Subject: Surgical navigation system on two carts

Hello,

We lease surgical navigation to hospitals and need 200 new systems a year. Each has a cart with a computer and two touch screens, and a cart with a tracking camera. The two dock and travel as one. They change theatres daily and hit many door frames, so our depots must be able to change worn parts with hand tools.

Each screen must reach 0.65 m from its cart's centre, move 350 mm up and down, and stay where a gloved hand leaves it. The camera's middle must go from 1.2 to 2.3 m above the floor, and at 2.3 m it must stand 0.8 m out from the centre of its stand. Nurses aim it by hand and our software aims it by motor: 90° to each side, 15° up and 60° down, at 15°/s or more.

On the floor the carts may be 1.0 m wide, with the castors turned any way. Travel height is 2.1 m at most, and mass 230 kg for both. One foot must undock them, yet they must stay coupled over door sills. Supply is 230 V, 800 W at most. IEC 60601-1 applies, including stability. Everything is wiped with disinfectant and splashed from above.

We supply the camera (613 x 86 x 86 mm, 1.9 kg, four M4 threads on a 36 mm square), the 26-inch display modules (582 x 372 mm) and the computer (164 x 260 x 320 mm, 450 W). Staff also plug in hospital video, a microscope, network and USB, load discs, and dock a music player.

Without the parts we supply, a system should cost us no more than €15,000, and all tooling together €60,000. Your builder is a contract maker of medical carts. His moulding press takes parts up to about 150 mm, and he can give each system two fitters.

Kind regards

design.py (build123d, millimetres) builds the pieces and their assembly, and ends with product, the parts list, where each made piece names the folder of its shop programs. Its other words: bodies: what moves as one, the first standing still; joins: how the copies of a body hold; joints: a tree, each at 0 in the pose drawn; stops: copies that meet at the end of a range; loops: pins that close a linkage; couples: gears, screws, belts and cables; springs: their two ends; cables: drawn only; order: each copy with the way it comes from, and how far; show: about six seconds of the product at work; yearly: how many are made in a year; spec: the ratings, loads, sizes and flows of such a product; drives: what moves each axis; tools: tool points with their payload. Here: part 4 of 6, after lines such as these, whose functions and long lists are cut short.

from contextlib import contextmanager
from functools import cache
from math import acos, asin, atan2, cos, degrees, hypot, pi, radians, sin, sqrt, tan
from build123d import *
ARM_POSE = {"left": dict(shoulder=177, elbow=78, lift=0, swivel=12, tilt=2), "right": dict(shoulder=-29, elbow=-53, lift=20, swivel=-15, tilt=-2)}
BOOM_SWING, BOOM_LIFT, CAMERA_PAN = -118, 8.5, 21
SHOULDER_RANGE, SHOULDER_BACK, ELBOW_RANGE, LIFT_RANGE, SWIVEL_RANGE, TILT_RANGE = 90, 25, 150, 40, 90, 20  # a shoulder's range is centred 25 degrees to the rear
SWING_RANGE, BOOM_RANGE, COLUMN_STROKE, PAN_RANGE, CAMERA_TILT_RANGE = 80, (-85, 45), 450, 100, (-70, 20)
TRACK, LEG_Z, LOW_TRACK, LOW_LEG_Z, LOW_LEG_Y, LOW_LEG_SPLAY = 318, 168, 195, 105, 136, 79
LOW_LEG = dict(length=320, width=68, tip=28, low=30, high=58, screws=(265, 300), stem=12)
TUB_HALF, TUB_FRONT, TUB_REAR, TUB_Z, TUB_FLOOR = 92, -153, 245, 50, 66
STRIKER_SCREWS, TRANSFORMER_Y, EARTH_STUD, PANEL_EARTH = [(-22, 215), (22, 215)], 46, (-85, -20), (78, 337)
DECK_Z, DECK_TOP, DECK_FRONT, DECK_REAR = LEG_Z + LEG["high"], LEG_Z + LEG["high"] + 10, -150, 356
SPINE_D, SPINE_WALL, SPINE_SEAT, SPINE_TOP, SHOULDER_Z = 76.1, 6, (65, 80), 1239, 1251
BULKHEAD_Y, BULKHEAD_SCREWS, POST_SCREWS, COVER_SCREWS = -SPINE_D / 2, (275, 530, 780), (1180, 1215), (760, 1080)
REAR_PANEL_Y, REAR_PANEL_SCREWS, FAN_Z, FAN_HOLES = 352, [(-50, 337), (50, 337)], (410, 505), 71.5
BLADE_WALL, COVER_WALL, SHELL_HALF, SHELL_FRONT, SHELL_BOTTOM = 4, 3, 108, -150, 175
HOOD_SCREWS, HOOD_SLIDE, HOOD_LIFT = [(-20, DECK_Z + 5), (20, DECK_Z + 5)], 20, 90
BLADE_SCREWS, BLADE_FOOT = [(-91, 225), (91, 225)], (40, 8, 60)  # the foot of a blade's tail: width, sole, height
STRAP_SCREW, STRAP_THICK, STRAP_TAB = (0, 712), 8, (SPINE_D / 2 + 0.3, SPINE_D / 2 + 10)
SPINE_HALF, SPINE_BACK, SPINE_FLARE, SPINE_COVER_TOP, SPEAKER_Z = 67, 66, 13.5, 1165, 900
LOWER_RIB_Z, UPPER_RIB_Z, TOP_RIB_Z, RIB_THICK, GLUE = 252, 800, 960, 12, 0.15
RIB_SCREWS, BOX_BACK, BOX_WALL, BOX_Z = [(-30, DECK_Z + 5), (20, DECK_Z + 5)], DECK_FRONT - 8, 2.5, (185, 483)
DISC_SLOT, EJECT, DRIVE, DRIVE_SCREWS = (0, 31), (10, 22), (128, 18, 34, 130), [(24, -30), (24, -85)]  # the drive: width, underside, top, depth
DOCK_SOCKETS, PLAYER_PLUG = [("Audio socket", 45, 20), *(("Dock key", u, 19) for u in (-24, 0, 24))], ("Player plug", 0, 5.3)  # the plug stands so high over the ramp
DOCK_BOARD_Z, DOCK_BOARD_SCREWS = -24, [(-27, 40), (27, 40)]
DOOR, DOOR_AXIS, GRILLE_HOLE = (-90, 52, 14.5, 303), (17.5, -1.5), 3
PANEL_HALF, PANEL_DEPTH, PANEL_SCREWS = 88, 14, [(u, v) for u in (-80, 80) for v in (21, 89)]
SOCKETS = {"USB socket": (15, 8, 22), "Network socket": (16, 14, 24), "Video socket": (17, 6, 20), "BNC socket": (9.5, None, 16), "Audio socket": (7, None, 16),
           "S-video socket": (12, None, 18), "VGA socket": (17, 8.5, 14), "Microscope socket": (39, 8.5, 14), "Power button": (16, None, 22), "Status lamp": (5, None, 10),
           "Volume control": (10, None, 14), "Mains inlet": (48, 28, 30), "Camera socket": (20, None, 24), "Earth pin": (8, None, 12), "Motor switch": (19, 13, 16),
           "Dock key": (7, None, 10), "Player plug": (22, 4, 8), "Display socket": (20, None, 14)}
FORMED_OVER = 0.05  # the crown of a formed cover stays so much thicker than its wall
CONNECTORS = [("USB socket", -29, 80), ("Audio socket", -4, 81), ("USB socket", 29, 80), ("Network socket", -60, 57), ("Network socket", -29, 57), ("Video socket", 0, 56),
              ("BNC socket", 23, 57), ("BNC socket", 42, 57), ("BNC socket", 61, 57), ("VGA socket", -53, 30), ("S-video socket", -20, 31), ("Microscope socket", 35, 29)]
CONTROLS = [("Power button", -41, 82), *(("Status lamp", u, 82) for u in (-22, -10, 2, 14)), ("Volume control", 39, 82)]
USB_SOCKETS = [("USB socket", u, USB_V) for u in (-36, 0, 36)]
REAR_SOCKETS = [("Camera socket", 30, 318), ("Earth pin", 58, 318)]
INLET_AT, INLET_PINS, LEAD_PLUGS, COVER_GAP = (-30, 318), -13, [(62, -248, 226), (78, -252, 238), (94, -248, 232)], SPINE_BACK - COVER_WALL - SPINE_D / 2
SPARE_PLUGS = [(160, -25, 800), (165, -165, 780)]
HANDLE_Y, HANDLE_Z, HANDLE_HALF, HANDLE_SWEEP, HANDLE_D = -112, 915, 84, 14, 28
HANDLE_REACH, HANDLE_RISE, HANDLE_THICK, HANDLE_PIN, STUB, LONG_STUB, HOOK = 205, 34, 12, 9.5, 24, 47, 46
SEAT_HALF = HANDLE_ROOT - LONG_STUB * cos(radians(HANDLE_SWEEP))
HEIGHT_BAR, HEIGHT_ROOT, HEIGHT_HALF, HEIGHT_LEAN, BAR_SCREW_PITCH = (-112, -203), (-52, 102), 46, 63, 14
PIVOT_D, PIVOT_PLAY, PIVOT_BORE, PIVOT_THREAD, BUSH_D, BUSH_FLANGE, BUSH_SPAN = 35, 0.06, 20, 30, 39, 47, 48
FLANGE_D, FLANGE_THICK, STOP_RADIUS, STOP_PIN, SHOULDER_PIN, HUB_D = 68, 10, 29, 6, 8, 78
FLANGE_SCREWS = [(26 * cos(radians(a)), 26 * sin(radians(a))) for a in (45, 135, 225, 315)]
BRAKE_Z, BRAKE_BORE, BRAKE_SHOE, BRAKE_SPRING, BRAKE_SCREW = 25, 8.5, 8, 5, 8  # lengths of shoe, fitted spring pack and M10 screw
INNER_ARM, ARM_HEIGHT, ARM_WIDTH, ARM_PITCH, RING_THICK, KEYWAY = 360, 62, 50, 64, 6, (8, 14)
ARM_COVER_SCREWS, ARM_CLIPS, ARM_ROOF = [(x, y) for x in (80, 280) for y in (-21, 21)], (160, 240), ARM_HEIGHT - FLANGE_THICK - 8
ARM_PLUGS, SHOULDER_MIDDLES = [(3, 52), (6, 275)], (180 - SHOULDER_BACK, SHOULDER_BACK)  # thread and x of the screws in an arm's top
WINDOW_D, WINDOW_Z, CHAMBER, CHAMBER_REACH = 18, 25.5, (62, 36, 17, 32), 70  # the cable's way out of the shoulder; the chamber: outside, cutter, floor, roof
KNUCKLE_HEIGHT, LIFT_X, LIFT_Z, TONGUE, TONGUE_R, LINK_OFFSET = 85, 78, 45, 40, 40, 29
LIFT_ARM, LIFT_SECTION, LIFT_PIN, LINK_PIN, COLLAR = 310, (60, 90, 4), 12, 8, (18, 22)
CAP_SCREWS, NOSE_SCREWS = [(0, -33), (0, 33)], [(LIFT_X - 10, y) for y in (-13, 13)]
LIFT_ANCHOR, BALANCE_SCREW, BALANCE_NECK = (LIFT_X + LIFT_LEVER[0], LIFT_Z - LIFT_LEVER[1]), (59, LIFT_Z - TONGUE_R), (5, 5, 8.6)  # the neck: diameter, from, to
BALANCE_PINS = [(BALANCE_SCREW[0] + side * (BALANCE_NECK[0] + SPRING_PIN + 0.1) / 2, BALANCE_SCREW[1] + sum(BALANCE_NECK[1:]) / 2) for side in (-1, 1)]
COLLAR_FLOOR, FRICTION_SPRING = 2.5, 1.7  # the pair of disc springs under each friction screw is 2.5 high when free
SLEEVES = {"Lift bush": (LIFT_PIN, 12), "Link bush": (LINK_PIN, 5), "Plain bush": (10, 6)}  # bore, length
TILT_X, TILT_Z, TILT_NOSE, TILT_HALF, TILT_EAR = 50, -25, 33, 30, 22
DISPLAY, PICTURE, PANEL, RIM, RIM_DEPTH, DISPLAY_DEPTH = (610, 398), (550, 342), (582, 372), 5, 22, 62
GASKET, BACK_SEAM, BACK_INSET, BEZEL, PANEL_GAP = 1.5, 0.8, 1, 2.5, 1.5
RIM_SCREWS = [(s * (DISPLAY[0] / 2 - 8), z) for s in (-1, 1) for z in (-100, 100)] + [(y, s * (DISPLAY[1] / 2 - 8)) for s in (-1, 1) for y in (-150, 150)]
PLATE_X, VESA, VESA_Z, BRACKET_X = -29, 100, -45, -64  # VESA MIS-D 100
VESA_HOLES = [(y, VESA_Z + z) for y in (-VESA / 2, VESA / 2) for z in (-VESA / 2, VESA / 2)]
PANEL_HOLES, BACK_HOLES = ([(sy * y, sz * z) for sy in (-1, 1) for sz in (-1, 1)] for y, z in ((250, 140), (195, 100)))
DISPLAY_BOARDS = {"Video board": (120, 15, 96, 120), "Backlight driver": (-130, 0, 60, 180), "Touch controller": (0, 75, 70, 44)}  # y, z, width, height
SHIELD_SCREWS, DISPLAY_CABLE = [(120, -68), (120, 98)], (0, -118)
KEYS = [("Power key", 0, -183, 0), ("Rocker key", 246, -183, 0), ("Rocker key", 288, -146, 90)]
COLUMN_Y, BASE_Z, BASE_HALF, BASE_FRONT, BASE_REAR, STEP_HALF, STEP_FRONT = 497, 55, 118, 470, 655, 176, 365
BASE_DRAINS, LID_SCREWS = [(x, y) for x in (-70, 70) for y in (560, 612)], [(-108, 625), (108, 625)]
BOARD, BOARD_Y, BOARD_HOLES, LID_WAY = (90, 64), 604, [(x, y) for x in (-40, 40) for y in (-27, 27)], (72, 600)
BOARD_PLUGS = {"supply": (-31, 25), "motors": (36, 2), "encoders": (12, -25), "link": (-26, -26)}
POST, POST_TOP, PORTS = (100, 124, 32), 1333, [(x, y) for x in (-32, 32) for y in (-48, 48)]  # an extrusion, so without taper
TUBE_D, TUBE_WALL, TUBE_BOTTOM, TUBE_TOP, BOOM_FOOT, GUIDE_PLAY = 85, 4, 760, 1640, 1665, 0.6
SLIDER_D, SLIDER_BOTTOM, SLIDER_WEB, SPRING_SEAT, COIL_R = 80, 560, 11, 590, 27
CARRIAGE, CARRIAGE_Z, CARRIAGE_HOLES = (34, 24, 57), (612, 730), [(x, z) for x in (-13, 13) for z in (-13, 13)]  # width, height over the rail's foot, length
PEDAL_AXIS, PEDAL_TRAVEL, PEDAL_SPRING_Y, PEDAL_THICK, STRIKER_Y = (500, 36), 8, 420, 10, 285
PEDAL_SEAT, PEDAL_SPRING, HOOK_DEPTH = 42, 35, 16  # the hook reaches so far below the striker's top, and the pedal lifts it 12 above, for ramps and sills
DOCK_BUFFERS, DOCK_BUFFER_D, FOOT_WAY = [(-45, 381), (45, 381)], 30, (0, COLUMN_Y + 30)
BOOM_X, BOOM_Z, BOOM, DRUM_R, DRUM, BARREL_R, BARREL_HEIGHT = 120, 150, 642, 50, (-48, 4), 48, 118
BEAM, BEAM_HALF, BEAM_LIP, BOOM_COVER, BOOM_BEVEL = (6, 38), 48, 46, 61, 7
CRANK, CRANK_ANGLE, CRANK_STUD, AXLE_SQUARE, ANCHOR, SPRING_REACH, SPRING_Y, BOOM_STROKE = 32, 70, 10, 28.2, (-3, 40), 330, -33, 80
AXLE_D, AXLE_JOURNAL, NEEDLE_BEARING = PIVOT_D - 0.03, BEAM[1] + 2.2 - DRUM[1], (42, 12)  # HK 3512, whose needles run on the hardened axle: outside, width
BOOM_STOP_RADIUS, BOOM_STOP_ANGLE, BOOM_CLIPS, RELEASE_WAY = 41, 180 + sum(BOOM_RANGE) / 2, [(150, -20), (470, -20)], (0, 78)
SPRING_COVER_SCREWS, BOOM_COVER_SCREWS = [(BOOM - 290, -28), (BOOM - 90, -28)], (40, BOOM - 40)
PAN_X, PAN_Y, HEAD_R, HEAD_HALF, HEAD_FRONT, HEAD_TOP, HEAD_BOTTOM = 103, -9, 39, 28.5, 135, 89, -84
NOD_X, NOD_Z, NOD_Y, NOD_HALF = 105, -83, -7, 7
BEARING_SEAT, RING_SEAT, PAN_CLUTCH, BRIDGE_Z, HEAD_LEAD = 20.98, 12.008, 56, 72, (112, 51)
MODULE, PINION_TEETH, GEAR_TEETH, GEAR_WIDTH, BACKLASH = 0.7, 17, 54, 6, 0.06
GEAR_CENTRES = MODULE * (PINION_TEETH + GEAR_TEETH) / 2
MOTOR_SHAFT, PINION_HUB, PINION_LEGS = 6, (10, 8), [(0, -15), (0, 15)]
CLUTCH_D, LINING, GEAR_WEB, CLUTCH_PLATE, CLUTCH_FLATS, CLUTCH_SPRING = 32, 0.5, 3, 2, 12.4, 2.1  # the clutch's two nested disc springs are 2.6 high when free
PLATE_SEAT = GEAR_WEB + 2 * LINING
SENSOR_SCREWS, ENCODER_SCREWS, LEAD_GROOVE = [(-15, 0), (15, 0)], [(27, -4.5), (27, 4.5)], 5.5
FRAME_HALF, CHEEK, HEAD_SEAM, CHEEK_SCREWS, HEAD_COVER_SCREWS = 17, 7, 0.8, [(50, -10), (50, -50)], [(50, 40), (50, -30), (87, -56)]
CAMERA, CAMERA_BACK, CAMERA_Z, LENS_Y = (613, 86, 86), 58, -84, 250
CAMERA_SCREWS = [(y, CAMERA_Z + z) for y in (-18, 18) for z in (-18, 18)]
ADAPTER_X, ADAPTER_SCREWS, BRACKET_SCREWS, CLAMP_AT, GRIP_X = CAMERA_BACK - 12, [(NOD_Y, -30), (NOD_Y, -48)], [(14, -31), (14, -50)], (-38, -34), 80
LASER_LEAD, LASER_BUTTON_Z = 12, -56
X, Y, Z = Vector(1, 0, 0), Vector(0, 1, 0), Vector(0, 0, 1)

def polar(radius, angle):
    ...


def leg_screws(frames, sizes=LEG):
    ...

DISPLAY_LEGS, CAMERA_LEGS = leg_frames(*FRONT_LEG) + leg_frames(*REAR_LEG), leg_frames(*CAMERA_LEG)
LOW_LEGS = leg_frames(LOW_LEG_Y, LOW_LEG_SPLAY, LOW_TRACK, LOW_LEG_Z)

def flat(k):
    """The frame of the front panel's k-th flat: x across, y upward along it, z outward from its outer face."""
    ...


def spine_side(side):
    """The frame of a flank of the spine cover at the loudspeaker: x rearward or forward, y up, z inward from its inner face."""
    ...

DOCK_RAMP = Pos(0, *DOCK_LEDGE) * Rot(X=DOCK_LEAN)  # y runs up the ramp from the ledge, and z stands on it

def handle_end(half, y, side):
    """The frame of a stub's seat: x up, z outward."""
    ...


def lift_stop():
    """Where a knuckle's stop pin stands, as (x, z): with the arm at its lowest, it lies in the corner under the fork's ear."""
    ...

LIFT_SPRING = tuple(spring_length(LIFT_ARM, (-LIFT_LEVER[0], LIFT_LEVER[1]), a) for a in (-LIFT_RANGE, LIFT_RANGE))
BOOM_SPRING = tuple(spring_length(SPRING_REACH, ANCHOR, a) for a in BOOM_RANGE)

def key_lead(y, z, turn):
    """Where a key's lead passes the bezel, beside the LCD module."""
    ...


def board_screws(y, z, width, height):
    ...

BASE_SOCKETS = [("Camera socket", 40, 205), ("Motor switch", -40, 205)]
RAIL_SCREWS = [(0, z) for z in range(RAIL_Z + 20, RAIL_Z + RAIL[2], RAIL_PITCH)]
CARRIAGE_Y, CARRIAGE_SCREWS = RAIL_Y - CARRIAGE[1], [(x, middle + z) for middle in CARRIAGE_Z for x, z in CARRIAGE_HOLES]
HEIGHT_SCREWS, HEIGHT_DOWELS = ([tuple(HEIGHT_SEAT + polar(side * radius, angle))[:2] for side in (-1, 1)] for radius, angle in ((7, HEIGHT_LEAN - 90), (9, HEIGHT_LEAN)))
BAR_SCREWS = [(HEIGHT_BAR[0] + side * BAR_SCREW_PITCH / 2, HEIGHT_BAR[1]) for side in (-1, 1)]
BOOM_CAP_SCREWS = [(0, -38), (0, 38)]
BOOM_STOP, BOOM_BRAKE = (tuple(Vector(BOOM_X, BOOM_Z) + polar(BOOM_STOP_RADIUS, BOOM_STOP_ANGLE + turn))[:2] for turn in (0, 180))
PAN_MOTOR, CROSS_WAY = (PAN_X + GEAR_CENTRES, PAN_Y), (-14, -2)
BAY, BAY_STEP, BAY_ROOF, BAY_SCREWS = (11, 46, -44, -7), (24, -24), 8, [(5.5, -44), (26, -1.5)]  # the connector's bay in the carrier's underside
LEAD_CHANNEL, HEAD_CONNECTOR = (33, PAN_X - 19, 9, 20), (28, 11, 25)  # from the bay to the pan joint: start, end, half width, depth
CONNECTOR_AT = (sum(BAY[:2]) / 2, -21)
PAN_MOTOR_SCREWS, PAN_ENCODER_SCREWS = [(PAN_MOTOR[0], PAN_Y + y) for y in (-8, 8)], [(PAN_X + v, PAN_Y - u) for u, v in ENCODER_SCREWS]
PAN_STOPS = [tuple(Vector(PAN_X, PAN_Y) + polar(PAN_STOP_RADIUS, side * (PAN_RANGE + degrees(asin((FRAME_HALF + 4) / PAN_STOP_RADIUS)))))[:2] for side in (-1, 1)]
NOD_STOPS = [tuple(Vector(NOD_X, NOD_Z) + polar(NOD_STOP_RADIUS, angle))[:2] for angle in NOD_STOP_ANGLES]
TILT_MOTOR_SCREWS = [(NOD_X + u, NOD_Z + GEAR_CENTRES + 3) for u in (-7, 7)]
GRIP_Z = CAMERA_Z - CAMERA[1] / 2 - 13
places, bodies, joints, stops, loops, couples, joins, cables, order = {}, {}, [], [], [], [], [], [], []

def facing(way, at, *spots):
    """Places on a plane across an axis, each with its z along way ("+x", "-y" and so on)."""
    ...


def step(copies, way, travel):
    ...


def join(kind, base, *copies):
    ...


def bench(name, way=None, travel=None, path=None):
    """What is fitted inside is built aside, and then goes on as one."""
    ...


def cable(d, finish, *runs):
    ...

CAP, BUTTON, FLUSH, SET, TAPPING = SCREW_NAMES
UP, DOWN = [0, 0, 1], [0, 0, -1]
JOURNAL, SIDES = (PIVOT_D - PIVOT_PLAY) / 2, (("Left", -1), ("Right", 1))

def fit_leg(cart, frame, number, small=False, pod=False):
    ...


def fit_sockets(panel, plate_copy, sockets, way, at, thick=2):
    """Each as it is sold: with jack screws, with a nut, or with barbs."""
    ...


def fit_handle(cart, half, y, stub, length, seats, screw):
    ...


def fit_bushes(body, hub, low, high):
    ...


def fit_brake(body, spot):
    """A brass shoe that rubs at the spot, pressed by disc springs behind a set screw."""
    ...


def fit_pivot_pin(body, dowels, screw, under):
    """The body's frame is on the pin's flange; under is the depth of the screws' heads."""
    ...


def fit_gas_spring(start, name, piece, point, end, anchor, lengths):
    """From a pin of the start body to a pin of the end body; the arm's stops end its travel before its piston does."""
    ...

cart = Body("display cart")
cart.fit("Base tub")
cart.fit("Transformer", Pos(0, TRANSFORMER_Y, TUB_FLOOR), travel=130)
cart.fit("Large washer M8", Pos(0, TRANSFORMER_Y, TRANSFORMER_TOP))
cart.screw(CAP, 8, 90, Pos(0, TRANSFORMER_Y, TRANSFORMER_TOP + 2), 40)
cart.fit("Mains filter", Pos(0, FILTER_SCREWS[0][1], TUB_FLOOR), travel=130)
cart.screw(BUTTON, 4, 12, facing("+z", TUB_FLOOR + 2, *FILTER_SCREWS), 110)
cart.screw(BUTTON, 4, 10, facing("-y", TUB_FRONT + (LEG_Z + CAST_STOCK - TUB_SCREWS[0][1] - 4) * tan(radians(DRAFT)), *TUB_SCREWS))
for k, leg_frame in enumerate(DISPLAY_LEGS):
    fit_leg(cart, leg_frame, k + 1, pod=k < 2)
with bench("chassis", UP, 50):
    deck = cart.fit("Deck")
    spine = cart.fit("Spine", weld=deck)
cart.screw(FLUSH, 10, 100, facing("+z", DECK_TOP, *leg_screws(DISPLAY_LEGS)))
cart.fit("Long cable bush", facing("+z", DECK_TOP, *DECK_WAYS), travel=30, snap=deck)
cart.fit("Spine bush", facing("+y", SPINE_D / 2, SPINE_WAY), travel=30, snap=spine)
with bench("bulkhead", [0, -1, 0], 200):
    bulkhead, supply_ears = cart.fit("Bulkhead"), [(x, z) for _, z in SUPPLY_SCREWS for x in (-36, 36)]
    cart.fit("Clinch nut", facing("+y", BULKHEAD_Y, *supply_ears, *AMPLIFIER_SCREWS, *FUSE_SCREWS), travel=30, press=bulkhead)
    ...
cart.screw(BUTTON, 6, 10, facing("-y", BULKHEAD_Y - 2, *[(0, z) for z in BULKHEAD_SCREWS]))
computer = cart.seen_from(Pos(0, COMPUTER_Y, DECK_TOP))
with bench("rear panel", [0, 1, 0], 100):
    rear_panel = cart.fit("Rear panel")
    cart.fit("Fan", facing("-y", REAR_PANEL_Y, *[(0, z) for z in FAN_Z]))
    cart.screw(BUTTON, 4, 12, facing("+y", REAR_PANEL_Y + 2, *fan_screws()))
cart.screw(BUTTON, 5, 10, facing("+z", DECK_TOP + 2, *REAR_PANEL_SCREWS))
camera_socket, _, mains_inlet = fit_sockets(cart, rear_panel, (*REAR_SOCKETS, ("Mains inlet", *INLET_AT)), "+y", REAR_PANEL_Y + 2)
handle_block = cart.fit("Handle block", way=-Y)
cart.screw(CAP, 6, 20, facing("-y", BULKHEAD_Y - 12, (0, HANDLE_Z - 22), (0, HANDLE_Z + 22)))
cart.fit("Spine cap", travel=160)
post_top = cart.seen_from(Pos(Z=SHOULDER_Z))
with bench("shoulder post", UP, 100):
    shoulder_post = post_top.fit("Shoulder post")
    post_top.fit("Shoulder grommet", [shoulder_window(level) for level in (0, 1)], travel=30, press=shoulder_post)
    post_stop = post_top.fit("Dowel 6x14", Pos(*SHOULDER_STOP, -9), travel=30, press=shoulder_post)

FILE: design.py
cart.screw(CAP, 6, 16, facing("+y", SPINE_D / 2, *[(0, z) for z in POST_SCREWS]), 40)

door_flat, connector_flat, control_flat, dock_flat = (cart.seen_from(flat(k)) for k in (0, 1, 2, 5))
door = door_flat.hinged("door", (0, *DOOR_AXIS), X, 0, (0, 90)).seen_from(Pos(0, -DOOR_AXIS[0], -DOOR_AXIS[1]))
with bench("front shell", path=[[0, 0, 70], [0, -620, 0]]):
    front_panel = cart.fit("Front panel")
    grille = door_flat.fit("Grille", Pos(Z=-COVER_WALL - 1), -Z, 40, glue=front_panel)
    door_hinge = door_flat.place("Door hinge leaf"), door.place("Door hinge flap")
    step(door_hinge, door_flat.way(-Z), 40)
    join("glue", front_panel, door_hinge[0])
    panel_frame = connector_flat.fit("Panel frame", way=-Z, travel=40, glue=front_panel)
    with bench("connector panel", connector_flat.way(Z), 60):
        connector_panel = connector_flat.fit("Connector panel", Pos(Z=-PANEL_DEPTH))
        fit_sockets(connector_flat, connector_panel, CONNECTORS, "+z", 2 - PANEL_DEPTH)
    connector_flat.screw(TAPPING, 2.9, 9.5, facing("+z", 2 - PANEL_DEPTH, *PANEL_SCREWS))
    user_panel = control_flat.fit("User panel", Pos(Z=-COVER_WALL - 2), -Z, 40, glue=front_panel)
    volume_control = fit_sockets(control_flat, user_panel, CONTROLS, "+z", -COVER_WALL)[5]
    control_flat.fit("Volume knob", Pos(*CONTROLS[5][1:], -COVER_WALL), travel=30, press=volume_control)  # the knob pushes onto a knurled shaft
    usb_plate = control_flat.fit("USB plate", Pos(Z=-COVER_WALL - 4), -Z, 40, glue=user_panel)
    fit_sockets(control_flat, usb_plate, USB_SOCKETS, "+z", -COVER_WALL - 2)
    control_flat.fit("Drive cradle", way=-Z, travel=40, glue=user_panel)
    control_flat.fit("Disc drive", way=-Z, travel=110)
    for way, side in (("-x", -1), ("+x", 1)):
        control_flat.screw(BUTTON, 3, 6, facing(way, side * (DRIVE[0] / 2 + 3.2), *DRIVE_SCREWS))
    dock = dock_flat.fit("Player dock", way=-Z, travel=40, glue=front_panel)
    fit_sockets(dock_flat, dock, DOCK_SOCKETS, "+z", 0.5)
    fit_sockets(dock_flat.seen_from(DOCK_RAMP), dock, [PLAYER_PLUG], "+y", 0)
    dock_flat.fit("Dock board", way=-Z, travel=20)
    dock_flat.screw(TAPPING, 2.9, 9.5, facing("-z", DOCK_BOARD_Z - 1.6, *DOCK_BOARD_SCREWS))
    storage_box = cart.fit("Storage box", way=Y, glue=front_panel)
    ribs = [panel_frame, cart.fit("Lower rib", way=Y, glue=storage_box), *(cart.fit(rib, way=Y, glue=front_panel) for rib in ("Upper rib", "Top rib"))]
    for hand, side in SIDES:
        with bench(f"{hand} side", cart.way(side * X), 100):
            blade = cart.fit(f"{hand} blade")
            cart.fit(f"{hand} blade foot", way=-side * X, travel=30, glue=blade)
        join("glue", blade, *ribs)
cart.screw(BUTTON, 4, 16, facing("+z", DECK_TOP + BLADE_FOOT[1], *BLADE_SCREWS))
cart.screw(BUTTON, 4, 20, facing("-y", BOX_BACK - BOX_WALL, *RIB_SCREWS), 90)
cart.screw(TAPPING, 4.2, 16, facing("+y", BULKHEAD_Y, (-48, UPPER_RIB_Z + 6), (48, UPPER_RIB_Z + 6)))
with bench("door", door_flat.way(Z), 40):
    door_leaf = door.fit("Door", Pos(Z=-COVER_WALL))
    door.fit("Door pocket", way=-Z, travel=30, glue=door_leaf)
join("glue", door_hinge[1], door_leaf)
door.held(*door_hinge)
door.stopped((door_leaf, grille), (door_leaf, door_hinge[0]))
# The hood goes on after the front's leads are plugged in, and comes off to the rear for service
with bench("hood", path=[[0, HOOD_SLIDE, 0], [0, 0, HOOD_LIFT], [0, 600, 0]]):
    straps = cart.fit("Shell strap"), cart.fit("Shell foot")
    for hand, side in SIDES:
        with bench(f"{hand} shell", cart.way(side * X), 60):
            shell = cart.fit(f"{hand} shell")
            cart.fit("Side inset", facing("+x", side * (SHELL_HALF - COVER_WALL - 1) - 1), -side * X, 130, glue=shell)
        join("glue", shell, *straps)
cart.screw(BUTTON, 4, 16, facing("+y", DECK_REAR + 6, *HOOD_SCREWS), 30)
cart.screw(BUTTON, 4, 16, facing("+y", STRAP_TAB[1], STRAP_SCREW))
cart.fit("Spacer", facing("+y", SPINE_D / 2, *[(0, z) for z in COVER_SCREWS]), travel=30)
with bench("spine cover", [0, 1, 0], 240):
    spine_cover = cart.fit("Spine cover")
    cart.fit("Loudspeaker", [spine_side(-1), spine_side(1)], travel=20, glue=spine_cover)
cart.screw(BUTTON, 4, 10, facing("+y", SPINE_BACK, *[(0, z) for z in COVER_SCREWS]))
fit_handle(cart, HANDLE_HALF, HANDLE_Y, "Handle stub", STUB, [handle_block] * 2, 60)
video_plug = connector_flat.seen_from(Pos(*CONNECTORS[-1][1:], 2 - PANEL_DEPTH))
video_plug.fit("Video plug", travel=30)
cart.fit("Mains plug", facing("+y", REAR_PANEL_Y + 2, (INLET_AT[0] + INLET_PINS, INLET_AT[1])), travel=50, press=mains_inlet)
cart.fit("Camera plug", facing("+y", REAR_PANEL_Y + 2, REAR_SOCKETS[0][1:]), travel=50, press=camera_socket)
cart.fit("Lead plug", [Pos(*p) for p in LEAD_PLUGS], -Y, 40)
cart.fit("Lead plug", [Pos(*p) for p in SPARE_PLUGS], X, 40)


# Display arms and displays

def fit_display(screen):
    lcd = screen.fit("LCD module")
    with bench(f"{screen.name} plate", screen.way(-X), 40):
        back_plate = screen.fit("Display plate")
        screen.fit("Standoff M4x35", facing("-x", PLATE_X, *VESA_HOLES), travel=50, press=back_plate)
        screen.fit("Standoff M4x30", facing("-x", PLATE_X, *BACK_HOLES), travel=50, press=back_plate)
        for board, sizes in DISPLAY_BOARDS.items():
            screen.fit(board, way=-X, travel=50)
            screen.screw(BUTTON, 2.5, 8, facing("-x", PLATE_X - 8.6, *board_screws(*sizes)))
        screen.fit("Display shield", way=-X, travel=50)
        screen.screw(BUTTON, 2.5, 4, facing("-x", PLATE_X - 4.5, *SHIELD_SCREWS))
    screen.screw(BUTTON, 4, 8, facing("-x", PLATE_X - 3, *PANEL_HOLES))
    face = screen.seen_from(facing("+x", -3)[0])
    face.fit("Touch glass", travel=20, glue=lcd)
    face.fit("Glass gasket", travel=20, glue=lcd)
    with bench(f"{screen.name} frame", screen.way(X), 60):
        rim = screen.fit("Display rim")
        bezel = screen.fit("Display bezel", facing("+x", -BEZEL), travel=20, glue=rim)
        for key, y, z, turn in KEYS:
            screen.fit(key, facing("+x", 0, (y, z))[0] * Rot(Z=turn), travel=20, glue=bezel)
        screen.fit("Back seal", facing("-x", -RIM_DEPTH), travel=20, glue=rim)
    screen.screw(TAPPING, 2.9, 13, facing("-x", PLATE_X - 3, *RIM_SCREWS))
    with bench(f"{screen.name} back", screen.way(-X), 60):
        socket, = fit_sockets(screen, screen.fit("Display back"), [("Display socket", *DISPLAY_CABLE)], "-x", -DISPLAY_DEPTH - FORMED_OVER, COVER_WALL + FORMED_OVER)
    screen.screw(FLUSH, 4, 10, facing("-x", -DISPLAY_DEPTH, *BACK_HOLES))
    screen.fit("Display plug", facing("-x", -DISPLAY_DEPTH - FORMED_OVER, DISPLAY_CABLE), travel=20, press=socket)


def fit_knuckle(body):
    knuckle, seat = body.fit("Knuckle"), TONGUE / 2 - SLEEVES["Lift bush"][1]
    fit_bushes(body, knuckle, 1, BUSH_SPAN + 1)
    body.fit("Lift bush", facing("+y", seat, (LIFT_X, LIFT_Z)) + facing("-y", -seat, (LIFT_X, LIFT_Z)), travel=30, press=knuckle)
    return knuckle


def fit_lift_pivot(end, body, knuckle):
    """The end's frame is on the pivot, with x toward the middle of the lifting arm; body carries the knuckle."""
    discs = end.fit("Friction disc", facing("+y", TONGUE / 2) + facing("-y", -TONGUE / 2), -Z, 70)
    end.fit("Lift pin", facing("+y", 0), travel=70)
    inner = LIFT_SECTION[0] / 2 - 24
    stop_pin, _ = body.fit("Dowel 8x24", facing("+y", inner, lift_stop()) + facing("-y", -inner, lift_stop()), travel=30, press=knuckle)
    for piece in ("Pivot cap", "Clamp collar"):
        end.fit(piece, facing("+y", LIFT_SECTION[0] / 2) + facing("-y", -LIFT_SECTION[0] / 2), travel=30)
    floor = LIFT_SECTION[0] / 2 + COLLAR_FLOOR
    for piece, seat in (("Friction spring", floor), ("Friction screw", floor + FRICTION_SPRING)):
        end.fit(piece, facing("+y", seat) + facing("-y", -seat), travel=30)
    return discs[0], stop_pin


def fit_link(body, piece, bush, spot, length, way):
    with bench(f"{piece} {len(places.get(piece, [])) + 1}", body.way(way), 20):
        body.fit(bush, [spot, spot * Pos(X=length)], travel=20, press=body.fit(piece, spot))


def close_knuckle(body, pin_frame):
    pin_frame.fit("Locknut M30", Pos(Z=BUSH_SPAN + 4.1), travel=50)
    body.fit("Knuckle cap", Pos(Z=KNUCKLE_HEIGHT), -X, 130)
    body.screw(FLUSH, 3, 12, facing("+z", KNUCKLE_HEIGHT + 6, *CAP_SCREWS))
    body.screw(FLUSH, 3, 8, facing("+z", KNUCKLE_HEIGHT + 2.5, *NOSE_SCREWS))
    return body.fit("Lock knob", facing("-x", -JOURNAL - 25, (0, 25)), travel=30)


def fit_display_arm(hand, level, middle, shoulder, elbow, lift, swivel, tilt):
    root = post_top.seen_from(Pos(Z=level * ARM_PITCH))
    arm = root.hinged(f"{hand} shoulder", (0, 0, 1), Z, shoulder, (middle - SHOULDER_RANGE, middle + SHOULDER_RANGE))
    rise = (1 - level) * ARM_PITCH
    elbow_pin = arm.seen_from(Pos(INNER_ARM, 0, ARM_HEIGHT + rise))
    near = elbow_pin.hinged(f"{hand} elbow", (0, 0, 1), Z, elbow, (-ELBOW_RANGE, ELBOW_RANGE))
    lifter = near.hinged(f"{hand} lift", (LIFT_X, 0, LIFT_Z), -Y, lift, (-LIFT_RANGE, LIFT_RANGE))
    wrist = lifter.hinged(f"{hand} wrist", (LIFT_ARM, 0, 0), -Y, -lift).seen_from(Pos(LIFT_X, 0, -LIFT_Z))
    far = wrist.seen_from(Rot(Z=180))
    level_link = near.hinged(f"{hand} level link", (LIFT_X, 0, LIFT_Z + LINK_OFFSET), -Y, lift)
    level_link.pinned(far, (LIFT_X, 0, LIFT_Z + LINK_OFFSET))
    head = wrist.hinged(f"{hand} swivel", (0, 0, -1), Z, swivel, (-SWIVEL_RANGE, SWIVEL_RANGE))
    bracket = head.hinged(f"{hand} tilt", (TILT_X, 0, TILT_Z), -Y, tilt, (-TILT_RANGE, TILT_RANGE))
    screen = bracket.seen_from(Pos(TILT_NOSE + 3 - BRACKET_X, 0, -VESA_Z))

    with bench(f"{hand} inner arm", UP, 150):
        inner_arm = arm.fit("Inner arm")
        fit_bushes(arm, inner_arm, 1, BUSH_SPAN)
        for d, x in ARM_PLUGS:
            arm.screw(BUTTON, d, 12, Pos(x, 0, ARM_HEIGHT - 4))
        if level:
            shoulder_stop = arm.fit("Dowel 8x22", Pos(-STOP_RADIUS, 0, BUSH_SPAN - 12), press=inner_arm)
        else:
            arm.fit("Riser", Pos(INNER_ARM, 0, ARM_HEIGHT))
        pin, (elbow_stop,) = fit_pivot_pin(elbow_pin, [0], 16 + rise, FLANGE_THICK + 8 + rise)
        arm.fit("Cable clamp", facing("-z", ARM_ROOF, *[(x, 0) for x in ARM_CLIPS]), travel=60, glue=inner_arm)
        arm.fit("Arm cover", way=-Z, travel=20)
        arm.screw(FLUSH, 3, 8, facing("-z", -2, *ARM_COVER_SCREWS))
    arm.held(fit_brake(arm, facing("-x", -JOURNAL, (0, BRAKE_Z))[0]), shoulder_post)
    if level:
        arm.stopped((shoulder_stop, root.fit("Stop ring", Pos(Z=BUSH_SPAN + 3 + RING_THICK) * Rot(Y=180), Z)))
        root.fit("Locknut M30", Pos(Z=BUSH_SPAN + 3 + RING_THICK), travel=30)
        arm.fit("Shoulder cap", Pos(Z=ARM_HEIGHT), travel=20, snap=inner_arm)
    else:
        arm.stopped((inner_arm, post_stop))
        root.fit("Shoulder spacer", Pos(Z=BUSH_SPAN + 3))

    link_pin = facing("+y", -25, (LIFT_X, LIFT_Z + LINK_OFFSET))
    with bench(f"{hand} lifting arm", UP, 70):
        far_knuckle = fit_knuckle(far)
        rod, spring = fit_gas_spring(far, f"{hand} spring", "Lift spring", (LIFT_X, 0, LIFT_Z), near, (LIFT_ANCHOR[0], 0, LIFT_ANCHOR[1]), LIFT_SPRING)
        step(spring, far.way(X), 60)
        near.fit("Spring anchor", way=-X, travel=30)
        near.fit("Dowel 8x10", facing("+y", -5, LIFT_ANCHOR), travel=20)
        far.fit("Dowel 8x50", link_pin, travel=60, press=far_knuckle)
        for way, side in (("-y", -1), ("+y", 1)):
            fit_link(level_link, "Level link", "Link bush", facing(way, side * (TONGUE / 2 + 0.5))[0], LIFT_ARM, side * Y)
        lift_arm = lifter.fit("Lift arm", way=-X, travel=380)
        _, far_stop = fit_lift_pivot(lifter.seen_from(Pos(LIFT_ARM, 0, 0) * Rot(Z=180)), far, far_knuckle)
        with bench(f"{hand} elbow knuckle", near.way(-X), 80):
            near_knuckle = fit_knuckle(near)
        near.fit("Dowel 8x50", link_pin, -Y, 60, press=near_knuckle)
        near.fit("Balance screw", Pos(BALANCE_SCREW[0], 0, BALANCE_SCREW[1]), -Z, 40)
        near.fit("Spring pin", facing("+y", -TONGUE / 2, *BALANCE_PINS), travel=50, press=near_knuckle)
        disc, near_stop = fit_lift_pivot(lifter, near, near_knuckle)
    lifter.held(disc, near_knuckle)
    for body in (lifter, rod):
        body.stopped((lift_arm, near_stop), (lift_arm, far_stop))
    near.held(close_knuckle(near, elbow_pin), pin)
    near.stopped((near_knuckle, elbow_stop))

    with bench(f"{hand} swivel head", DOWN, 70):
        tilt_block = head.fit("Tilt block")
        swivel_pin, swivel_stops = fit_pivot_pin(head.seen_from(Rot(Z=180)), [ELBOW_RANGE - SWIVEL_RANGE, SWIVEL_RANGE - ELBOW_RANGE], 16, FLANGE_THICK + 8)
    head.held(close_knuckle(far, head), swivel_pin)
    head.stopped((swivel_stops[1], far_knuckle), (swivel_stops[0], far_knuckle))
    with bench(f"{hand} display", bracket.way(X), 80):
        fit_display(screen)
        tilt_bracket = bracket.fit("Tilt bracket", way=-X, travel=20)
        bracket.fit("Weld nut M10", facing("-y", -TILT_HALF - 5), travel=20, weld=tilt_bracket)
        screen.screw(BUTTON, 4, 12, facing("-x", BRACKET_X - 3, *VESA_HOLES))
    washers = bracket.fit("Tilt washer", facing("+y", TILT_HALF) + facing("-y", -TILT_HALF), -Z, 60)
    bracket.fit("Tilt knob", facing("+y", TILT_HALF + 5), travel=120)
    bracket.fit("Lock nut M10", facing("-y", -TILT_HALF - 14.5), travel=30)  # it lets the knob slacken by one turn, and no more
    bracket.held(washers[0], tilt_block)
    bracket.stopped((tilt_bracket, tilt_block))

    outward = 2 * level - 1
    cable(7, "black rubber", cart.through((20 * outward, 100, DECK_TOP + 320), (14 * outward, 86, 604), *[(4 * outward, y, z) for y, z in ((56, 618), (22, 621), (2, 645), (0, 690), (0, 1160))]),
          root.through((4 * outward, 0, -30)), root.seen_from(Rot(Z=middle)).through((0, 0, 4), (6, 0, WINDOW_Z - 5), (20, 0, WINDOW_Z + 1)),
          arm.through((46, 0, 24), (76, -10, 8), (104, 10, 8), (126, 2, 30), *[(x + u, 0, ARM_ROOF - 6) for x in ARM_CLIPS for u in (-12, 12)], (INNER_ARM - 40, 0, 20), (INNER_ARM, 0, 50)), elbow_pin.through((0, 0, 45)),
          near.through((4, 0, 62), (24, 0, 68), (60, 0, 63), (LIFT_X, 0, 62.5)), lifter.through((42, 0, 19), (90, -8, 24), (LIFT_ARM - 90, 8, 24), (LIFT_ARM - 42, 0, 19)),
          far.through((LIFT_X, 0, 62.5), (60, 0, 63), (24, 0, 68), (4, 0, 62)),
          head.through((0, 0, 45), (0, 0, -50), (5, 0, -80)), screen.through((-DISPLAY_DEPTH - 54, *DISPLAY_CABLE), (-DISPLAY_DEPTH - 36, *DISPLAY_CABLE)))
    cable(5, "grey rubber", screen.through((SOCKETS["Display socket"][2] - DISPLAY_DEPTH, *DISPLAY_CABLE), (-41, 8, -106), (-42, 20, -70), (PLATE_X - 13, 48, -36), (PLATE_X - 10, 76, -30)))
    for k, (_, *place) in enumerate(KEYS):
        y, z = key_lead(*place)
        run = [(0.85 * y, -164 + 2 * k), (0.2 * y, -140 + 2 * k)] if y else [(10, -160)]
        cable(1, "grey rubber", screen.through((0, y, z), (PLATE_X + 4, y, z), (PLATE_X - 1, y, z), *[(PLATE_X - 5, *p) for p in (*run, (16 + 2 * k, -100), (16 + 2 * k, 30))], (PLATE_X - 8, 16 + 2 * k, 53)))
    for lead in ([(10, 74, -20), (12, 30, -25), (12, -70, -25), (10, -102, -20)], [(10, 74, 44), (12, 56, 52), (10, 33, 66)], [(10, -110, 88), (12, -70, 116), (10, -26, 128), (0, -14, 128)],
                 [(10, 0, 95), (12, 0, 114), (0, 0, 128)], [(10, 74, 62), (13, 52, 92), (11, 24, 122), (0, 16, 128)]):
        cable(4, "grey rubber", screen.through(*[(PLATE_X - behind, y, z) for behind, y, z in lead]))


fit_display_arm("left", 0, 180 - SHOULDER_BACK, **ARM_POSE["left"])
fit_display_arm("right", 1, SHOULDER_BACK, **ARM_POSE["right"])


# Camera cart

stand = cart.sliding("undock", (0, 0, 0), Y, (0, 500), comes_out=True, after={"pedal": PEDAL_TRAVEL})
stand.joint["at"] = [0, STRIKER_Y, TUB_Z]
pedal = stand.hinged("pedal", (0, *PEDAL_AXIS), -X, 0, (0, PEDAL_TRAVEL)).seen_from(Pos(0, -PEDAL_AXIS[0], -PEDAL_AXIS[1]))
post = stand.seen_from(Pos(Y=COLUMN_Y))
column = post.sliding("column lift", (0, 0, 0), Z, (0, COLUMN_STROKE))
column.joint["at"] = [0, COLUMN_Y, POST_TOP]
swing_pin = column.seen_from(Pos(Z=BOOM_FOOT - 1) * Rot(Z=-90))
knuckle = swing_pin.hinged("boom swing", (0, 0, 1), Z, BOOM_SWING + 90, (-SWING_RANGE, SWING_RANGE))
boom = knuckle.hinged("boom lift", (BOOM_X, 0, BOOM_Z), -Y, BOOM_LIFT, BOOM_RANGE)
carrier = boom.hinged("boom end", (BOOM, 0, 0), -Y, -BOOM_LIFT)
CRANK_PIN, LINK_Y, BASE_TERMINAL = polar(CRANK, CRANK_ANGLE), BEAM[1] + 14, (70, 628)
boom_link = knuckle.hinged("boom link", (BOOM_X + CRANK_PIN[0], LINK_Y, BOOM_Z + CRANK_PIN[1]), -Y, BOOM_LIFT)
boom_link.pinned(carrier, (CRANK_PIN[0], LINK_Y, CRANK_PIN[1]))
head = carrier.hinged("pan", (PAN_X, PAN_Y, 0), Z, CAMERA_PAN, (-PAN_RANGE, PAN_RANGE))
pan_rotor = carrier.hinged("pan pinion", (*PAN_MOTOR, DRUM_R - 5), Z)
camera = head.hinged("tilt", (NOD_X, 0, NOD_Z), -Y, 0, CAMERA_TILT_RANGE)
tilt_rotor = head.hinged("tilt pinion", (NOD_X, -1, NOD_Z + GEAR_CENTRES), -Y)


def fit_bearing(fixed, turning, spot, way):
    rings = fixed.place("Bearing outer ring", fixed.frame.inverse() * turning.frame * spot), turning.place("Bearing inner ring", spot)
    step(rings, turning.way(way), 30)
    return rings


def fit_clutch(shaft, gear_spot):
    """A gear between two friction washers; a plate that turns with the shaft presses them, so that springs and nut never slip. The shaft's frame is on the first washer's seat."""
    shaft.fit("Clutch washer", travel=30)
    wheel = shaft.fit("Gear", Pos(Z=LINING) * gear_spot, travel=30)
    shaft.fit("Clutch washer", Pos(Z=LINING + GEAR_WEB), travel=30)
    shaft.fit("Pressure plate", Pos(Z=PLATE_SEAT), travel=30)
    shaft.fit("Disc spring", Pos(Z=PLATE_SEAT + CLUTCH_PLATE), travel=30)
    shaft.fit("Thin nut M14", Pos(Z=PLATE_SEAT + CLUTCH_PLATE + CLUTCH_SPRING), travel=20)
    return wheel


def fit_axle(drum):
    drum.fit("Boom axle", facing("+y", DRUM[1]), travel=30)
    drum.screw(FLUSH, 6, 20, facing("+y", DRUM[1], *FLANGE_SCREWS))
    drum.fit("Thrust washer", facing("+y", DRUM[1]), travel=50)


def fit_crank(drum):
    drum.fit("Thrust washer", facing("+y", BEAM[1] + 0.1), travel=20)
    drum.fit("Crank", facing("-y", BEAM[1] + 7.2), Y, 30)
    drum.fit("Circlip 28", facing("+y", BEAM[1] + 7.25), travel=20)

with bench("camera cart", [0, 1, 0], 700):
    camera_base = stand.fit("Camera base")
    pedal_spring = stand.fit("Pedal spring", Pos(0, PEDAL_SPRING_Y, PEDAL_SEAT), -Z, 40)
    buffer = stand.fit("Buffer", Pos(0, 640, BASE_Z), -Z, 20, glue=camera_base)
    stand.fit("Dock buffer", [Pos(*p, BASE_Z) for p in DOCK_BUFFERS], -Z, 30)
    with bench("pedal", DOWN, 60):
        clevis = stand.fit("Pedal clevis")
        lever = pedal.fit("Pedal lever", facing("+x", -PEDAL_THICK / 2), -Z, 40)
        stand.fit("Dowel 8x28", facing("+x", -14, PEDAL_AXIS), travel=40, press=clevis)
        pedal.fit("Pedal pad", travel=30, glue=lever)
    stand.screw(CAP, 6, 20, facing("-z", BASE_Z - 6, (-22, PEDAL_AXIS[0]), (22, PEDAL_AXIS[0])))
    stand.fit("Camera control unit", Pos(0, 586, BASE_Z + 16), travel=110)
    stand.screw(BUTTON, 4, 12, facing("+z", BASE_Z + 18, (-82, 586), (82, 586)), 100)
    for k, leg_frame in enumerate(LOW_LEGS):
        fit_leg(stand, leg_frame, k + 5, small=True)
    stand.screw(CAP, 10, 60, facing("-z", BASE_Z + 12, *leg_screws(LOW_LEGS, LOW_LEG)))
    for k, leg_frame in enumerate(CAMERA_LEGS):
        fit_leg(stand, leg_frame, k + 7)
    with bench("motor control unit", UP, 60):
        board_holes = [(x, BOARD_Y + y) for x, y in BOARD_HOLES]
        base_lid = stand.fit("Base lid")
        stand.fit("Standoff M3x12", facing("-z", LEG_Z + 2, *board_holes), travel=20, press=base_lid)
        stand.fit("Cable bush", Pos(*LID_WAY, LEG_Z + 2), travel=20, snap=base_lid)
        stand.fit("Terminal block", facing("-z", LEG_Z, BASE_TERMINAL), travel=20, glue=base_lid)
        stand.fit("Motor board", facing("-z", LEG_Z - 10, (0, BOARD_Y)), travel=20)
        stand.screw(BUTTON, 3, 6, facing("-z", LEG_Z - 11.6, *board_holes))
    stand.screw(BUTTON, 4, 10, facing("+z", LEG_Z + 2, *LID_SCREWS))

    with bench("column", UP, 60):
        stand.fit("Long cable bush", Pos(*FOOT_WAY, DECK_TOP), travel=30, snap=stand.fit("Column foot"))
        outer_post = post.fit("Post")
        post.screw(CAP, 6, 30, facing("-z", DECK_Z, *PORTS))
        with bench("telescope", UP, 1150):
            column.fit("Slider", Pos(Z=TUBE_BOTTOM))
            step([post.place("Guide rail"), *(column.place("Guide carriage", Pos(Z=z)) for z in CARRIAGE_Z)], post.way(Y), 40)
            column.screw(CAP, 4, 16, facing("-y", CARRIAGE_Y - SLIDER_WEB, *CARRIAGE_SCREWS), 60)
            column_spring = column.place("Column spring tube", Pos(Z=SPRING_SEAT)), post.place("Column spring rod", Pos(Z=SPRING_SEAT))
            step(column_spring, UP, 600)
            column.fit("Inner tube", travel=620)  # both its ends are screwed, and come apart to change the gas spring
            column.screw(FLUSH, 5, 16, facing("+x", TUBE_D / 2, (0, TUBE_BOTTOM + 15)) + facing("-x", -TUBE_D / 2, (0, TUBE_BOTTOM + 15)))
        post.screw(FLUSH, 5, 10, facing("+y", POST[1] / 2, *RAIL_SCREWS))
        post.fit("Lock nut M8", facing("-z", DECK_Z), travel=30)
        post.fit("Guide cap", Pos(Z=POST_TOP), travel=350)
        post.screw(FLUSH, 6, 20, facing("+z", POST_TOP + 8, *PORTS))
    column.held(*column_spring)
    column.stopped(column_spring)
    stand.screw(FLUSH, 10, 100, facing("+z", DECK_TOP, *leg_screws(CAMERA_LEGS)))
    with bench("base cover", UP, 1500):
        link_socket, _ = fit_sockets(stand, stand.fit("Base cover"), BASE_SOCKETS, "+y", BASE_REAR + 4)
    stand.screw(CAP, 4, 12, facing("+z", DECK_TOP + 4, (-66, 538), (66, 538)), 30)
    stand.fit("Camera plug", facing("+y", BASE_REAR + 4, BASE_SOCKETS[0][1:]), travel=30, press=link_socket)
    rear = post.seen_from(Rot(Z=180))
    handle_seats = [rear.fit("Handle seat", Pos(Z=2 * HANDLE_Z) * Rot(Y=180), -X, 30), rear.fit("Handle seat", way=X, travel=30)]
    for way, side in (("-x", -1), ("+x", 1)):
        rear.screw(CAP, 5, 10, facing(way, side * (POST[0] / 2 + 4.5), (0, HANDLE_Z - 21), (0, HANDLE_Z + 21)))
    fit_handle(rear, SEAT_HALF, 0, "Long handle stub", LONG_STUB, handle_seats, 80)

    with bench("column head", UP, 60):
        column.fit("Column head", Pos(Z=TUBE_TOP))
        boom_pin, (swing_stop,) = fit_pivot_pin(swing_pin, [0], 16, FLANGE_THICK + 8)
    column.screw(FLUSH, 5, 16, facing("+y", TUBE_D / 2, (0, TUBE_TOP - 12), (0, TUBE_TOP - 32)))
    with bench("boom knuckle", UP, 80):
        boom_knuckle = knuckle.fit("Boom knuckle")
        fit_bushes(knuckle, boom_knuckle, 1, BUSH_SPAN + 1)
        drum = knuckle.seen_from(Pos(BOOM_X, 0, BOOM_Z))
        fit_axle(drum)
        boom_stop = knuckle.fit("Dowel 6x24", facing("+y", DRUM[1] - 18, BOOM_STOP), travel=30, press=boom_knuckle)
    swing_pin.fit("Locknut M30", Pos(Z=BUSH_SPAN + 4.1))
    knuckle.held(fit_brake(knuckle, facing("-x", -JOURNAL, (0, BRAKE_Z))[0]), boom_pin)
    knuckle.stopped((boom_knuckle, swing_stop))
    knuckle.fit("Boom cap", Pos(Z=BARREL_HEIGHT), travel=60)
    knuckle.screw(CAP, 3, 10, facing("+z", BARREL_HEIGHT + 4, *BOOM_CAP_SCREWS), 30)
    for piece, way, side in (("Release arm", "-y", -1), ("Height arm", "+y", 1)):
        knuckle.fit("Dowel 6x24", facing(way, side * (HEIGHT_HALF - 15), *HEIGHT_DOWELS), travel=30, press=boom_knuckle)
        knuckle.fit(piece, facing("-y", side * (HEIGHT_HALF + 5) + 5), side * Y, 30)
        knuckle.screw(BUTTON, 5, 20, facing(way, side * (HEIGHT_HALF + 10), *HEIGHT_SCREWS))
    knuckle.fit("Height bar", facing("+y", 0, HEIGHT_BAR), -Z, 40)
    knuckle.screw(BUTTON, 4, 20, facing("-y", -HEIGHT_HALF - 10, *BAR_SCREWS))
    knuckle.fit("Release button", facing("+y", HEIGHT_HALF + 10, HEIGHT_BAR), travel=40)

    stud = (BOOM - SPRING_REACH, 0)
    with bench("beam", boom.way(Y), 60):
        beam = boom.fit("Boom beam")
        # Spring and link lie on opposite sides of the beam, and load each bearing with up to 9 kN: plain bushes would bind
        for way, seat in (("-y", BEAM[0] + NEEDLE_BEARING[1]), ("+y", BEAM[1] - NEEDLE_BEARING[1])):
            boom.fit("Needle bearing", facing(way, seat, (0, 0), (BOOM, 0)), travel=30, press=beam)
        brake_plate = boom.fit("Brake plate", facing("-y", BEAM[0] + 1), travel=20, glue=beam)
        boom.fit("Spring stud", facing("-y", BEAM[0], stud), travel=50)
        boom.fit("Large washer M8", facing("+y", BEAM[1], stud), travel=20)
        boom.screw(BUTTON, 8, 20, facing("+y", BEAM[1] + 2, stud))
        boom.fit("Cable clamp", facing("+y", BEAM[0] + 5, *BOOM_CLIPS), travel=50, glue=beam)
    fit_crank(drum)

    with bench("head", carrier.way(-Y), 70):
        head_carrier = carrier.fit("Head carrier")
        fit_axle(carrier)
        pan_stops = carrier.fit("Dowel 8x28", facing("-z", 16 - DRUM_R, *PAN_STOPS), travel=30, press=head_carrier)
        carrier.fit("Head connector", Plane((CONNECTOR_AT[0], BAY[2], CONNECTOR_AT[1]), x_dir=-X, z_dir=Y).location, -Z, 50, glue=head_carrier)
        pan_motor = carrier.place("Pan motor", Pos(*PAN_MOTOR, DRUM_R - 5)), pan_rotor.place("Pan motor shaft", Rot(Z=180))
        step(pan_motor, DOWN, 130)
        carrier.screw(FLUSH, 3, 10, facing("+z", DRUM_R, *PAN_MOTOR_SCREWS))
        pan_pinion = pan_rotor.fit("Pinion", Pos(Z=11) * Rot(Z=180), travel=20, glue=pan_motor[1])
        pan_axis = carrier.seen_from(Pos(PAN_X, PAN_Y))
        outer_rings, inner_rings = zip(fit_bearing(carrier, head, Pos(Z=DRUM_R), Z), fit_bearing(carrier, head, facing("-z", -DRUM_R)[0], -Z))
        join("press", head_carrier, *outer_rings)
        pan_axis.fit("Encoder head", facing("-z", -DRUM_R)[0] * Rot(Z=90), travel=20)
        carrier.screw(BUTTON, 2.5, 6, facing("-z", -DRUM_R - 1, *PAN_ENCODER_SCREWS))
        pan_shaft = head.fit("Pan shaft", travel=130, press=inner_rings[0], glue=inner_rings[1])
        head.fit("Encoder ring", facing("-z", -DRUM_R - 1), travel=20, glue=pan_shaft)
        pan_gear = fit_clutch(head.seen_from(Pos(Z=PAN_CLUTCH)), Rot(Z=180 / GEAR_TEETH - CAMERA_PAN))
        with bench("pinion bridge", UP, 30):
            bridge = carrier.seen_from(Pos(*PAN_MOTOR, DRUM_R))
            bridge.fit("Plain bush", Pos(Z=14), travel=20, press=bridge.fit("Pinion bridge"))
        bridge.screw(FLUSH, 4, 30, facing("+z", 20, *PINION_LEGS))
        head_spine = head.fit("Head spine", way=-Z, travel=140)
        head.fit("Head bridge", Pos(Z=BRIDGE_Z), travel=20)
        head.screw(CAP, 4, 16, facing("+z", BRIDGE_Z + 8, (50, -9), (50, 9)))
        for shaft_end in facing("-z", -63) + facing("+z", BRIDGE_Z + 8):
            head.fit("Heavy washer M5", shaft_end, travel=20)
            head.screw(BUTTON, 5, 12, shaft_end * Pos(Z=2))
        head.fit("Terminal block", facing("+x", 58, (0, 44)), travel=20, glue=head_spine)
        cheeks = [head.fit("Head cheek", facing("-y", -FRAME_HALF), travel=20)]
        head.screw(BUTTON, 4, 16, facing("-y", -FRAME_HALF - CHEEK, *CHEEK_SCREWS))
        motor_spot = Plane((NOD_X, -1, NOD_Z + GEAR_CENTRES), x_dir=-X, z_dir=Y).location
        tilt_motor = head.place("Tilt motor", motor_spot), tilt_rotor.place("Tilt motor shaft", facing("+y", 0)[0] * Rot(Z=90))
        step(tilt_motor, head.way(Y), 50)
        head.screw(BUTTON, 3, 12, facing("-y", -FRAME_HALF - CHEEK, *TILT_MOTOR_SCREWS))
        tilt_pinion = tilt_rotor.fit("Pinion", facing("+y", 1)[0] * Rot(Z=90), travel=20, glue=tilt_motor[1])
        with bench("tilt shaft", head.way(Y), 50):
            tilt_shaft = camera.fit("Tilt shaft", facing("+y", 0))
            tilt_arm = camera.fit("Tilt arm", way=Y, travel=50)
            camera.screw(SET, 4, 5, facing("-x", -12, (NOD_Y, 0)))
            tilt_gear = fit_clutch(camera.seen_from(facing("+y", NOD_Y + NOD_HALF)[0]), Rot(Z=180 / GEAR_TEETH - 90))
            camera.fit("Magnet", facing("+y", 21), travel=20, glue=tilt_shaft)
            outer_rings, inner_rings = zip(fit_bearing(head, camera, facing("+y", -FRAME_HALF)[0], -Y), fit_bearing(head, camera, facing("-y", FRAME_HALF)[0], Y))
            join("press", tilt_shaft, *inner_rings)
        cheeks.append(head.fit("Head cheek", facing("-y", FRAME_HALF + CHEEK), Y, 20))
        joins += [[race, cheek, "press"] for race, cheek in zip(outer_rings, cheeks)]
        head.screw(BUTTON, 4, 16, facing("+y", FRAME_HALF + CHEEK, *CHEEK_SCREWS))
        tilt_stops = head.fit("Dowel 5x45", facing("+y", -22.5, *NOD_STOPS), travel=60, press=cheeks[1])
        join("press", cheeks[0], *tilt_stops)
        head.fit("Angle sensor", facing("+y", FRAME_HALF + CHEEK, (NOD_X, NOD_Z)), travel=20)
        head.screw(BUTTON, 2.5, 6, facing("+y", FRAME_HALF + CHEEK + 1, *[(NOD_X + u, NOD_Z + v) for u, v in SENSOR_SCREWS]))
        for hand, way, side in (("Left", "-y", -1), ("Right", "+y", 1)):
            head_cover_copy = head.fit(f"{hand} head cover", way=side * Y, travel=60)
            if side < 0:
                head.fit("Cord grip", facing(way, -HEAD_HALF, HEAD_LEAD), travel=20, snap=head_cover_copy)
                for piece in ("Lower head seal", "Upper head seal"):
                    head.fit(piece, way=Y, travel=60, glue=head_cover_copy)
            for spot, length in zip(HEAD_COVER_SCREWS, (20, 10, 10)):
                head.screw(FLUSH, 3, length, facing(way, side * HEAD_HALF, spot))
        carrier.fit("Bay cover", Pos(Z=-DRUM_R - 2), -Z, 20)
        carrier.screw(BUTTON, 3, 8, facing("-z", -DRUM_R - 2, *BAY_SCREWS))
        boom_rod, boom_spring = fit_gas_spring(boom, "boom spring", "Boom spring", (stud[0], SPRING_Y, 0), carrier, (ANCHOR[0], SPRING_Y, ANCHOR[1]), BOOM_SPRING)
        step(boom_spring, carrier.way(-X), 80)
        carrier.fit("Dowel 8x35", facing("-y", DRUM[0] + 35.5, ANCHOR), travel=50, press=head_carrier)
    boom.fit("E-clip 8", facing("-y", SPRING_Y - 7.02, stud), -X, 30)
    fit_crank(carrier)
    fit_link(boom_link, "Boom link", "Plain bush", facing("-y", 3)[0], BOOM, Y)
    for end in (drum, carrier):
        end.fit("E-clip 8", facing("+y", LINK_Y + 3.12, CRANK_PIN), -X, 20)
    boom.fit("Spring cover", way=-Y, travel=70)
    boom.screw(TAPPING, 4.2, 16, facing("+y", BEAM[0] + 5, *SPRING_COVER_SCREWS), 40)
    boom.fit("Boom cover", way=Y, travel=40)
    for way, side in (("-z", -1), ("+z", 1)):
        boom.screw(FLUSH, 3, 8, facing(way, side * BEAM_HALF, *[(x, BEAM[1] + 4.5) for x in BOOM_COVER_SCREWS]))
    boom.held(fit_brake(knuckle, facing("-y", BEAM[0] - 0.5, BOOM_BRAKE)[0]), brake_plate)
    for body in (boom, boom_rod):
        body.stopped((beam, boom_stop))
    head.stopped(*[(head_spine, pin) for pin in pan_stops])
    camera.stopped(*[(tilt_arm, pin) for pin in tilt_stops[::-1]])

    camera.fit("Camera adapter", way=X, travel=20)
    camera.screw(FLUSH, 5, 16, facing("+x", CAMERA_BACK - 6, *ADAPTER_SCREWS))
    bar = camera.seen_from(Pos(CAMERA_BACK, 0, CAMERA_Z))
    with bench("camera", camera.way(X), 40):
        camera.fit("Camera bracket")
        grip = camera.fit("Camera grip", Pos(GRIP_X, 0, GRIP_Z), -Z, 20)
        camera.fit("Laser button", facing("-x", GRIP_X - 20, (0, GRIP_Z + LASER_BUTTON_Z)), travel=20, press=grip)
        camera.screw(FLUSH, 6, 20, facing("+z", GRIP_Z + 6, (GRIP_X, 0)))
        step([*map(bar.place, ("Camera housing", "Camera fascia", "Optical beam", "Camera board")), *(bar.place("Camera window", Rot(X=turn)) for turn in (0, 180)),
              *(bar.place("Camera lens", spot) for spot in facing("+x", 0, (-LENS_Y, 0), (LENS_Y, 0)))], camera.way(X), 60)
        camera.screw(CAP, 4, 12, facing("-x", CAMERA_BACK - 6, *CAMERA_SCREWS))
    camera.fit("Clamp knob", facing("-x", ADAPTER_X, CLAMP_AT), travel=14)
    camera.fit("Toothed washer M5", facing("-x", ADAPTER_X, *BRACKET_SCREWS), travel=20)
    camera.screw(CAP, 5, 12, facing("-x", ADAPTER_X - 0.6, *BRACKET_SCREWS))

striker = cart.fit("Striker", way=-Z, travel=30)
cart.screw(CAP, 6, 20, facing("-z", TUB_Z - 6, *STRIKER_SCREWS))
stand.held(lever, striker)
pedal.stopped((lever, buffer), (lever, camera_base))
# A clutch slips at 5.6 N m (1360 N on two faces, 10.5 and 12.3 mm out, friction 0.18): over the drives' peaks, 2.2 times the camera's weight moment, and 1.8 N m at the gearbox.
couples += [{"follows": f"{axis} pinion", "drive": axis, "ratio": -GEAR_TEETH / PINION_TEETH, "between": pair} for axis, pair in (("pan", [pan_pinion, pan_gear]), ("tilt", [tilt_pinion, tilt_gear]))]

# What is moved out of the way before a joint goes through its whole range
RAISED = {"column lift": COLUMN_STROKE}
ROOM = {"left shoulder": RAISED | {"right shoulder": 70, "left elbow": 20}, "right shoulder": RAISED | {"left shoulder": -15, "left elbow": -60, "right elbow": -40},
        "left elbow": RAISED | {"right shoulder": 70, "left shoulder": 55, "left lift": LIFT_RANGE}, "right elbow": RAISED | {"left shoulder": -40, "right shoulder": -15, "right lift": 20},
        "left lift": RAISED, "left swivel": RAISED, "left tilt": RAISED, "boom swing": RAISED, "tilt": RAISED, "boom lift": RAISED | {"boom swing": -50, "left shoulder": 25}}
for joint in joints:
    joint.update({"after": ROOM[joint["name"]]} if joint["name"] in ROOM else {})


# Stability: each cart must stand on 10 degrees when parked and on 5 with its arms out, which is still to be tested. With the arms out and the casters braked, about 80 N at 1.5 m tips it,
# so each carries the sign against pushing of IEC 60601-1, 9.4.2.3, which is print and left off.

# Supply, all: 230 V, 4 A from the inlet, with its two fuses and two-pole switch, through the filter and inrush limiter to the 1 kVA isolation transformer;
# the power button starts the computer. The inlet's earth goes to a stud on the deck; the rear panel and the equipotential pin are bonded to a second one,
# and the tub, which holds the filter and the transformer, by its own stud and lead to a third. All studs stand on bare metal, on toothed washers.
# The transformer's secondary feeds the computer (450 W) and the 24 V, 12 A supply. That feeds only the fuse module, whose branches are: each display (2.5 A, fuse 4 A, by the
# arm cables), the amplifier and player dock (1 A, fuse 2 A), the fans (0.2 A, fuse 1 A) and, by the 8 m link cable, the camera cart (3 A, fuse 4 A).
# There the camera control unit feeds the camera (24 V, 1 A) and reads it, and the motor switch feeds the motor board: a 2 A fuse, an H-bridge for each motor
# (pan 0.35 A, limited to 0.49; tilt 0.7 A, limited to 0.78), and a step-down converter with 5 V for the two encoders, which each send their angle as a filtered pulse width on one wire.
# A suppressor diode holds its rail under 35 V when the head is turned by hand and the pan motor generates.
# The column cable, its 16-way terminals and the head's plug carry 15 cores: 4 for the motors, 4 for the encoders, and 2 of supply, 4 of data and a screen for the camera.
# The motor switch cuts both drives; there are no brakes, for the tilt's worm locks itself and the pan axis is plumb.
# Each display's keys go to its touch controller, and the grip's button to the camera's laser.
# The dock board makes 5 V, 1 A for the player from its 24 V lead, takes the 30-pin plug, the three keys and the audio socket, and feeds the amplifier's second input.

def hank(side, eighths):
    """Loose turns of cable on a hook, from the top forward."""
    hook, points = (handle_end(HANDLE_HALF, HANDLE_Y, side) * Pos(Z=STUB + HANDLE_THICK)).position, []
    for k in range(eighths + 1):
        turn, (back, up) = k // 8, polar(1, 90 + 45 * k)
        radius, splay = (138, 160, 146, 168, 153, 142, 142)[turn], (24, 40, 30, 20, 36, 28, 28)[turn]
        out = 10 + 9 * (turn % 3) + (1 - up) * (turn + 1) + splay * back * (0.4 * (back > 0) * (turn % 2) - (back < 0))
        points.append((hook.X + side * out, hook.Y + 10 + 0.92 * radius * back, HANDLE_Z + 19 + radius * (up - 1) + 8 * (turn // 3 % 2)))
    return cart.through(*points)


def tail(x, y, z):
    """From the right hook down to a hanging plug."""
    return cart.through((x - 10, (2 * y + HANDLE_Y) / 3, HANDLE_Z), (x, y, z + 50), (x, y, z))


def loom(panel, sockets, face, first, approach):
    """A lead from each socket of a panel to the computer; they lie in lanes on both sides of the bulkhead."""
    lanes = {-1: first, 1: first}
    for name, u, v in sockets:
        side, back = 1 if u > 0 else -1, face - SOCKETS[name][2]
        row, lane = divmod(lanes[side], 4)
        lanes[side] += 1
        x, z = side * (73 + 5 * lane), 628 + 6 * row
        cable(4, "grey rubber", panel.through((u, v, back), *approach(side, u, v, back)), cart.through((x, -110, z), (x, 10, z), (x - side * 16, 72 + 8 * row, z - 26), (x - side * 20, 84 + 12 * row, DECK_TOP + 320)))


def board_plug(name):
    """The way into a plug of the motor board, which hangs under its lid."""
    x, y = BOARD_PLUGS[name]
    return (x, BOARD_Y - y, LEG_Z - 17), (x + 6, BOARD_Y - y, LEG_Z - 36)


def in_connector(aside, end):
    """Where a lead enters the upper or the lower end of the head connector."""
    return CONNECTOR_AT[0] + aside, BAY[2] + 1 + HEAD_CONNECTOR[1] / 2, CONNECTOR_AT[1] + end * HEAD_CONNECTOR[2] / 2


def clamped(k):
    return [(BOOM_CLIPS[k][0] + u, BEAM[0] + 11, BOOM_CLIPS[k][1]) for u in (-12, 12)]


# The spare video lead hangs on the right hook, from which its two ends run to their plugs
cable(8, "black rubber", hank(1, 24)[::-1], tail(*SPARE_PLUGS[0]))
cable(8, "black rubber", hank(1, 48)[24:], tail(*SPARE_PLUGS[1]))
INLET = (INLET_AT[0] + INLET_PINS, REAR_PANEL_Y + 38, INLET_AT[1])
cable(9, "black rubber", cart.through(INLET, (-40, 414, 300), (10, 405, 200), (60, 330, 90), (110, 215, 20), (200, 0, 5), (437, -156, 5), (518, -210, 5), (648, -241, 5), (745, -311, 5), (804, -373, 5)))
cable(7, "black rubber", cart.through((58, REAR_PANEL_Y + 16, 318), (80, 405, 300), (215, 430, 170), (320, 560, 20), (400, 600, 4), (520, 570, 4), (638, 436, 4), (869, 196, 4), (1134, -17, 4)))
# The link cable: what the docked carts don't need of it hangs on the left hook
cable(8, "black rubber", cart.through((30, REAR_PANEL_Y + 38, 318), (22, 412, 328), (-30, 420, 362), (-92, 410, 410), (-118, 340, 470), (-120, 170, 600), (-122, 50, 740), (-126, -10, 880)), hank(-1, 52),
      cart.through((-138, 40, 630), (-134, 240, 490), (-126, 400, 370)), stand.through((-110, 580, 305), (-60, 715, 255), (0, 748, 218), (36, 726, 206), (40, BASE_REAR + 40, 205)))
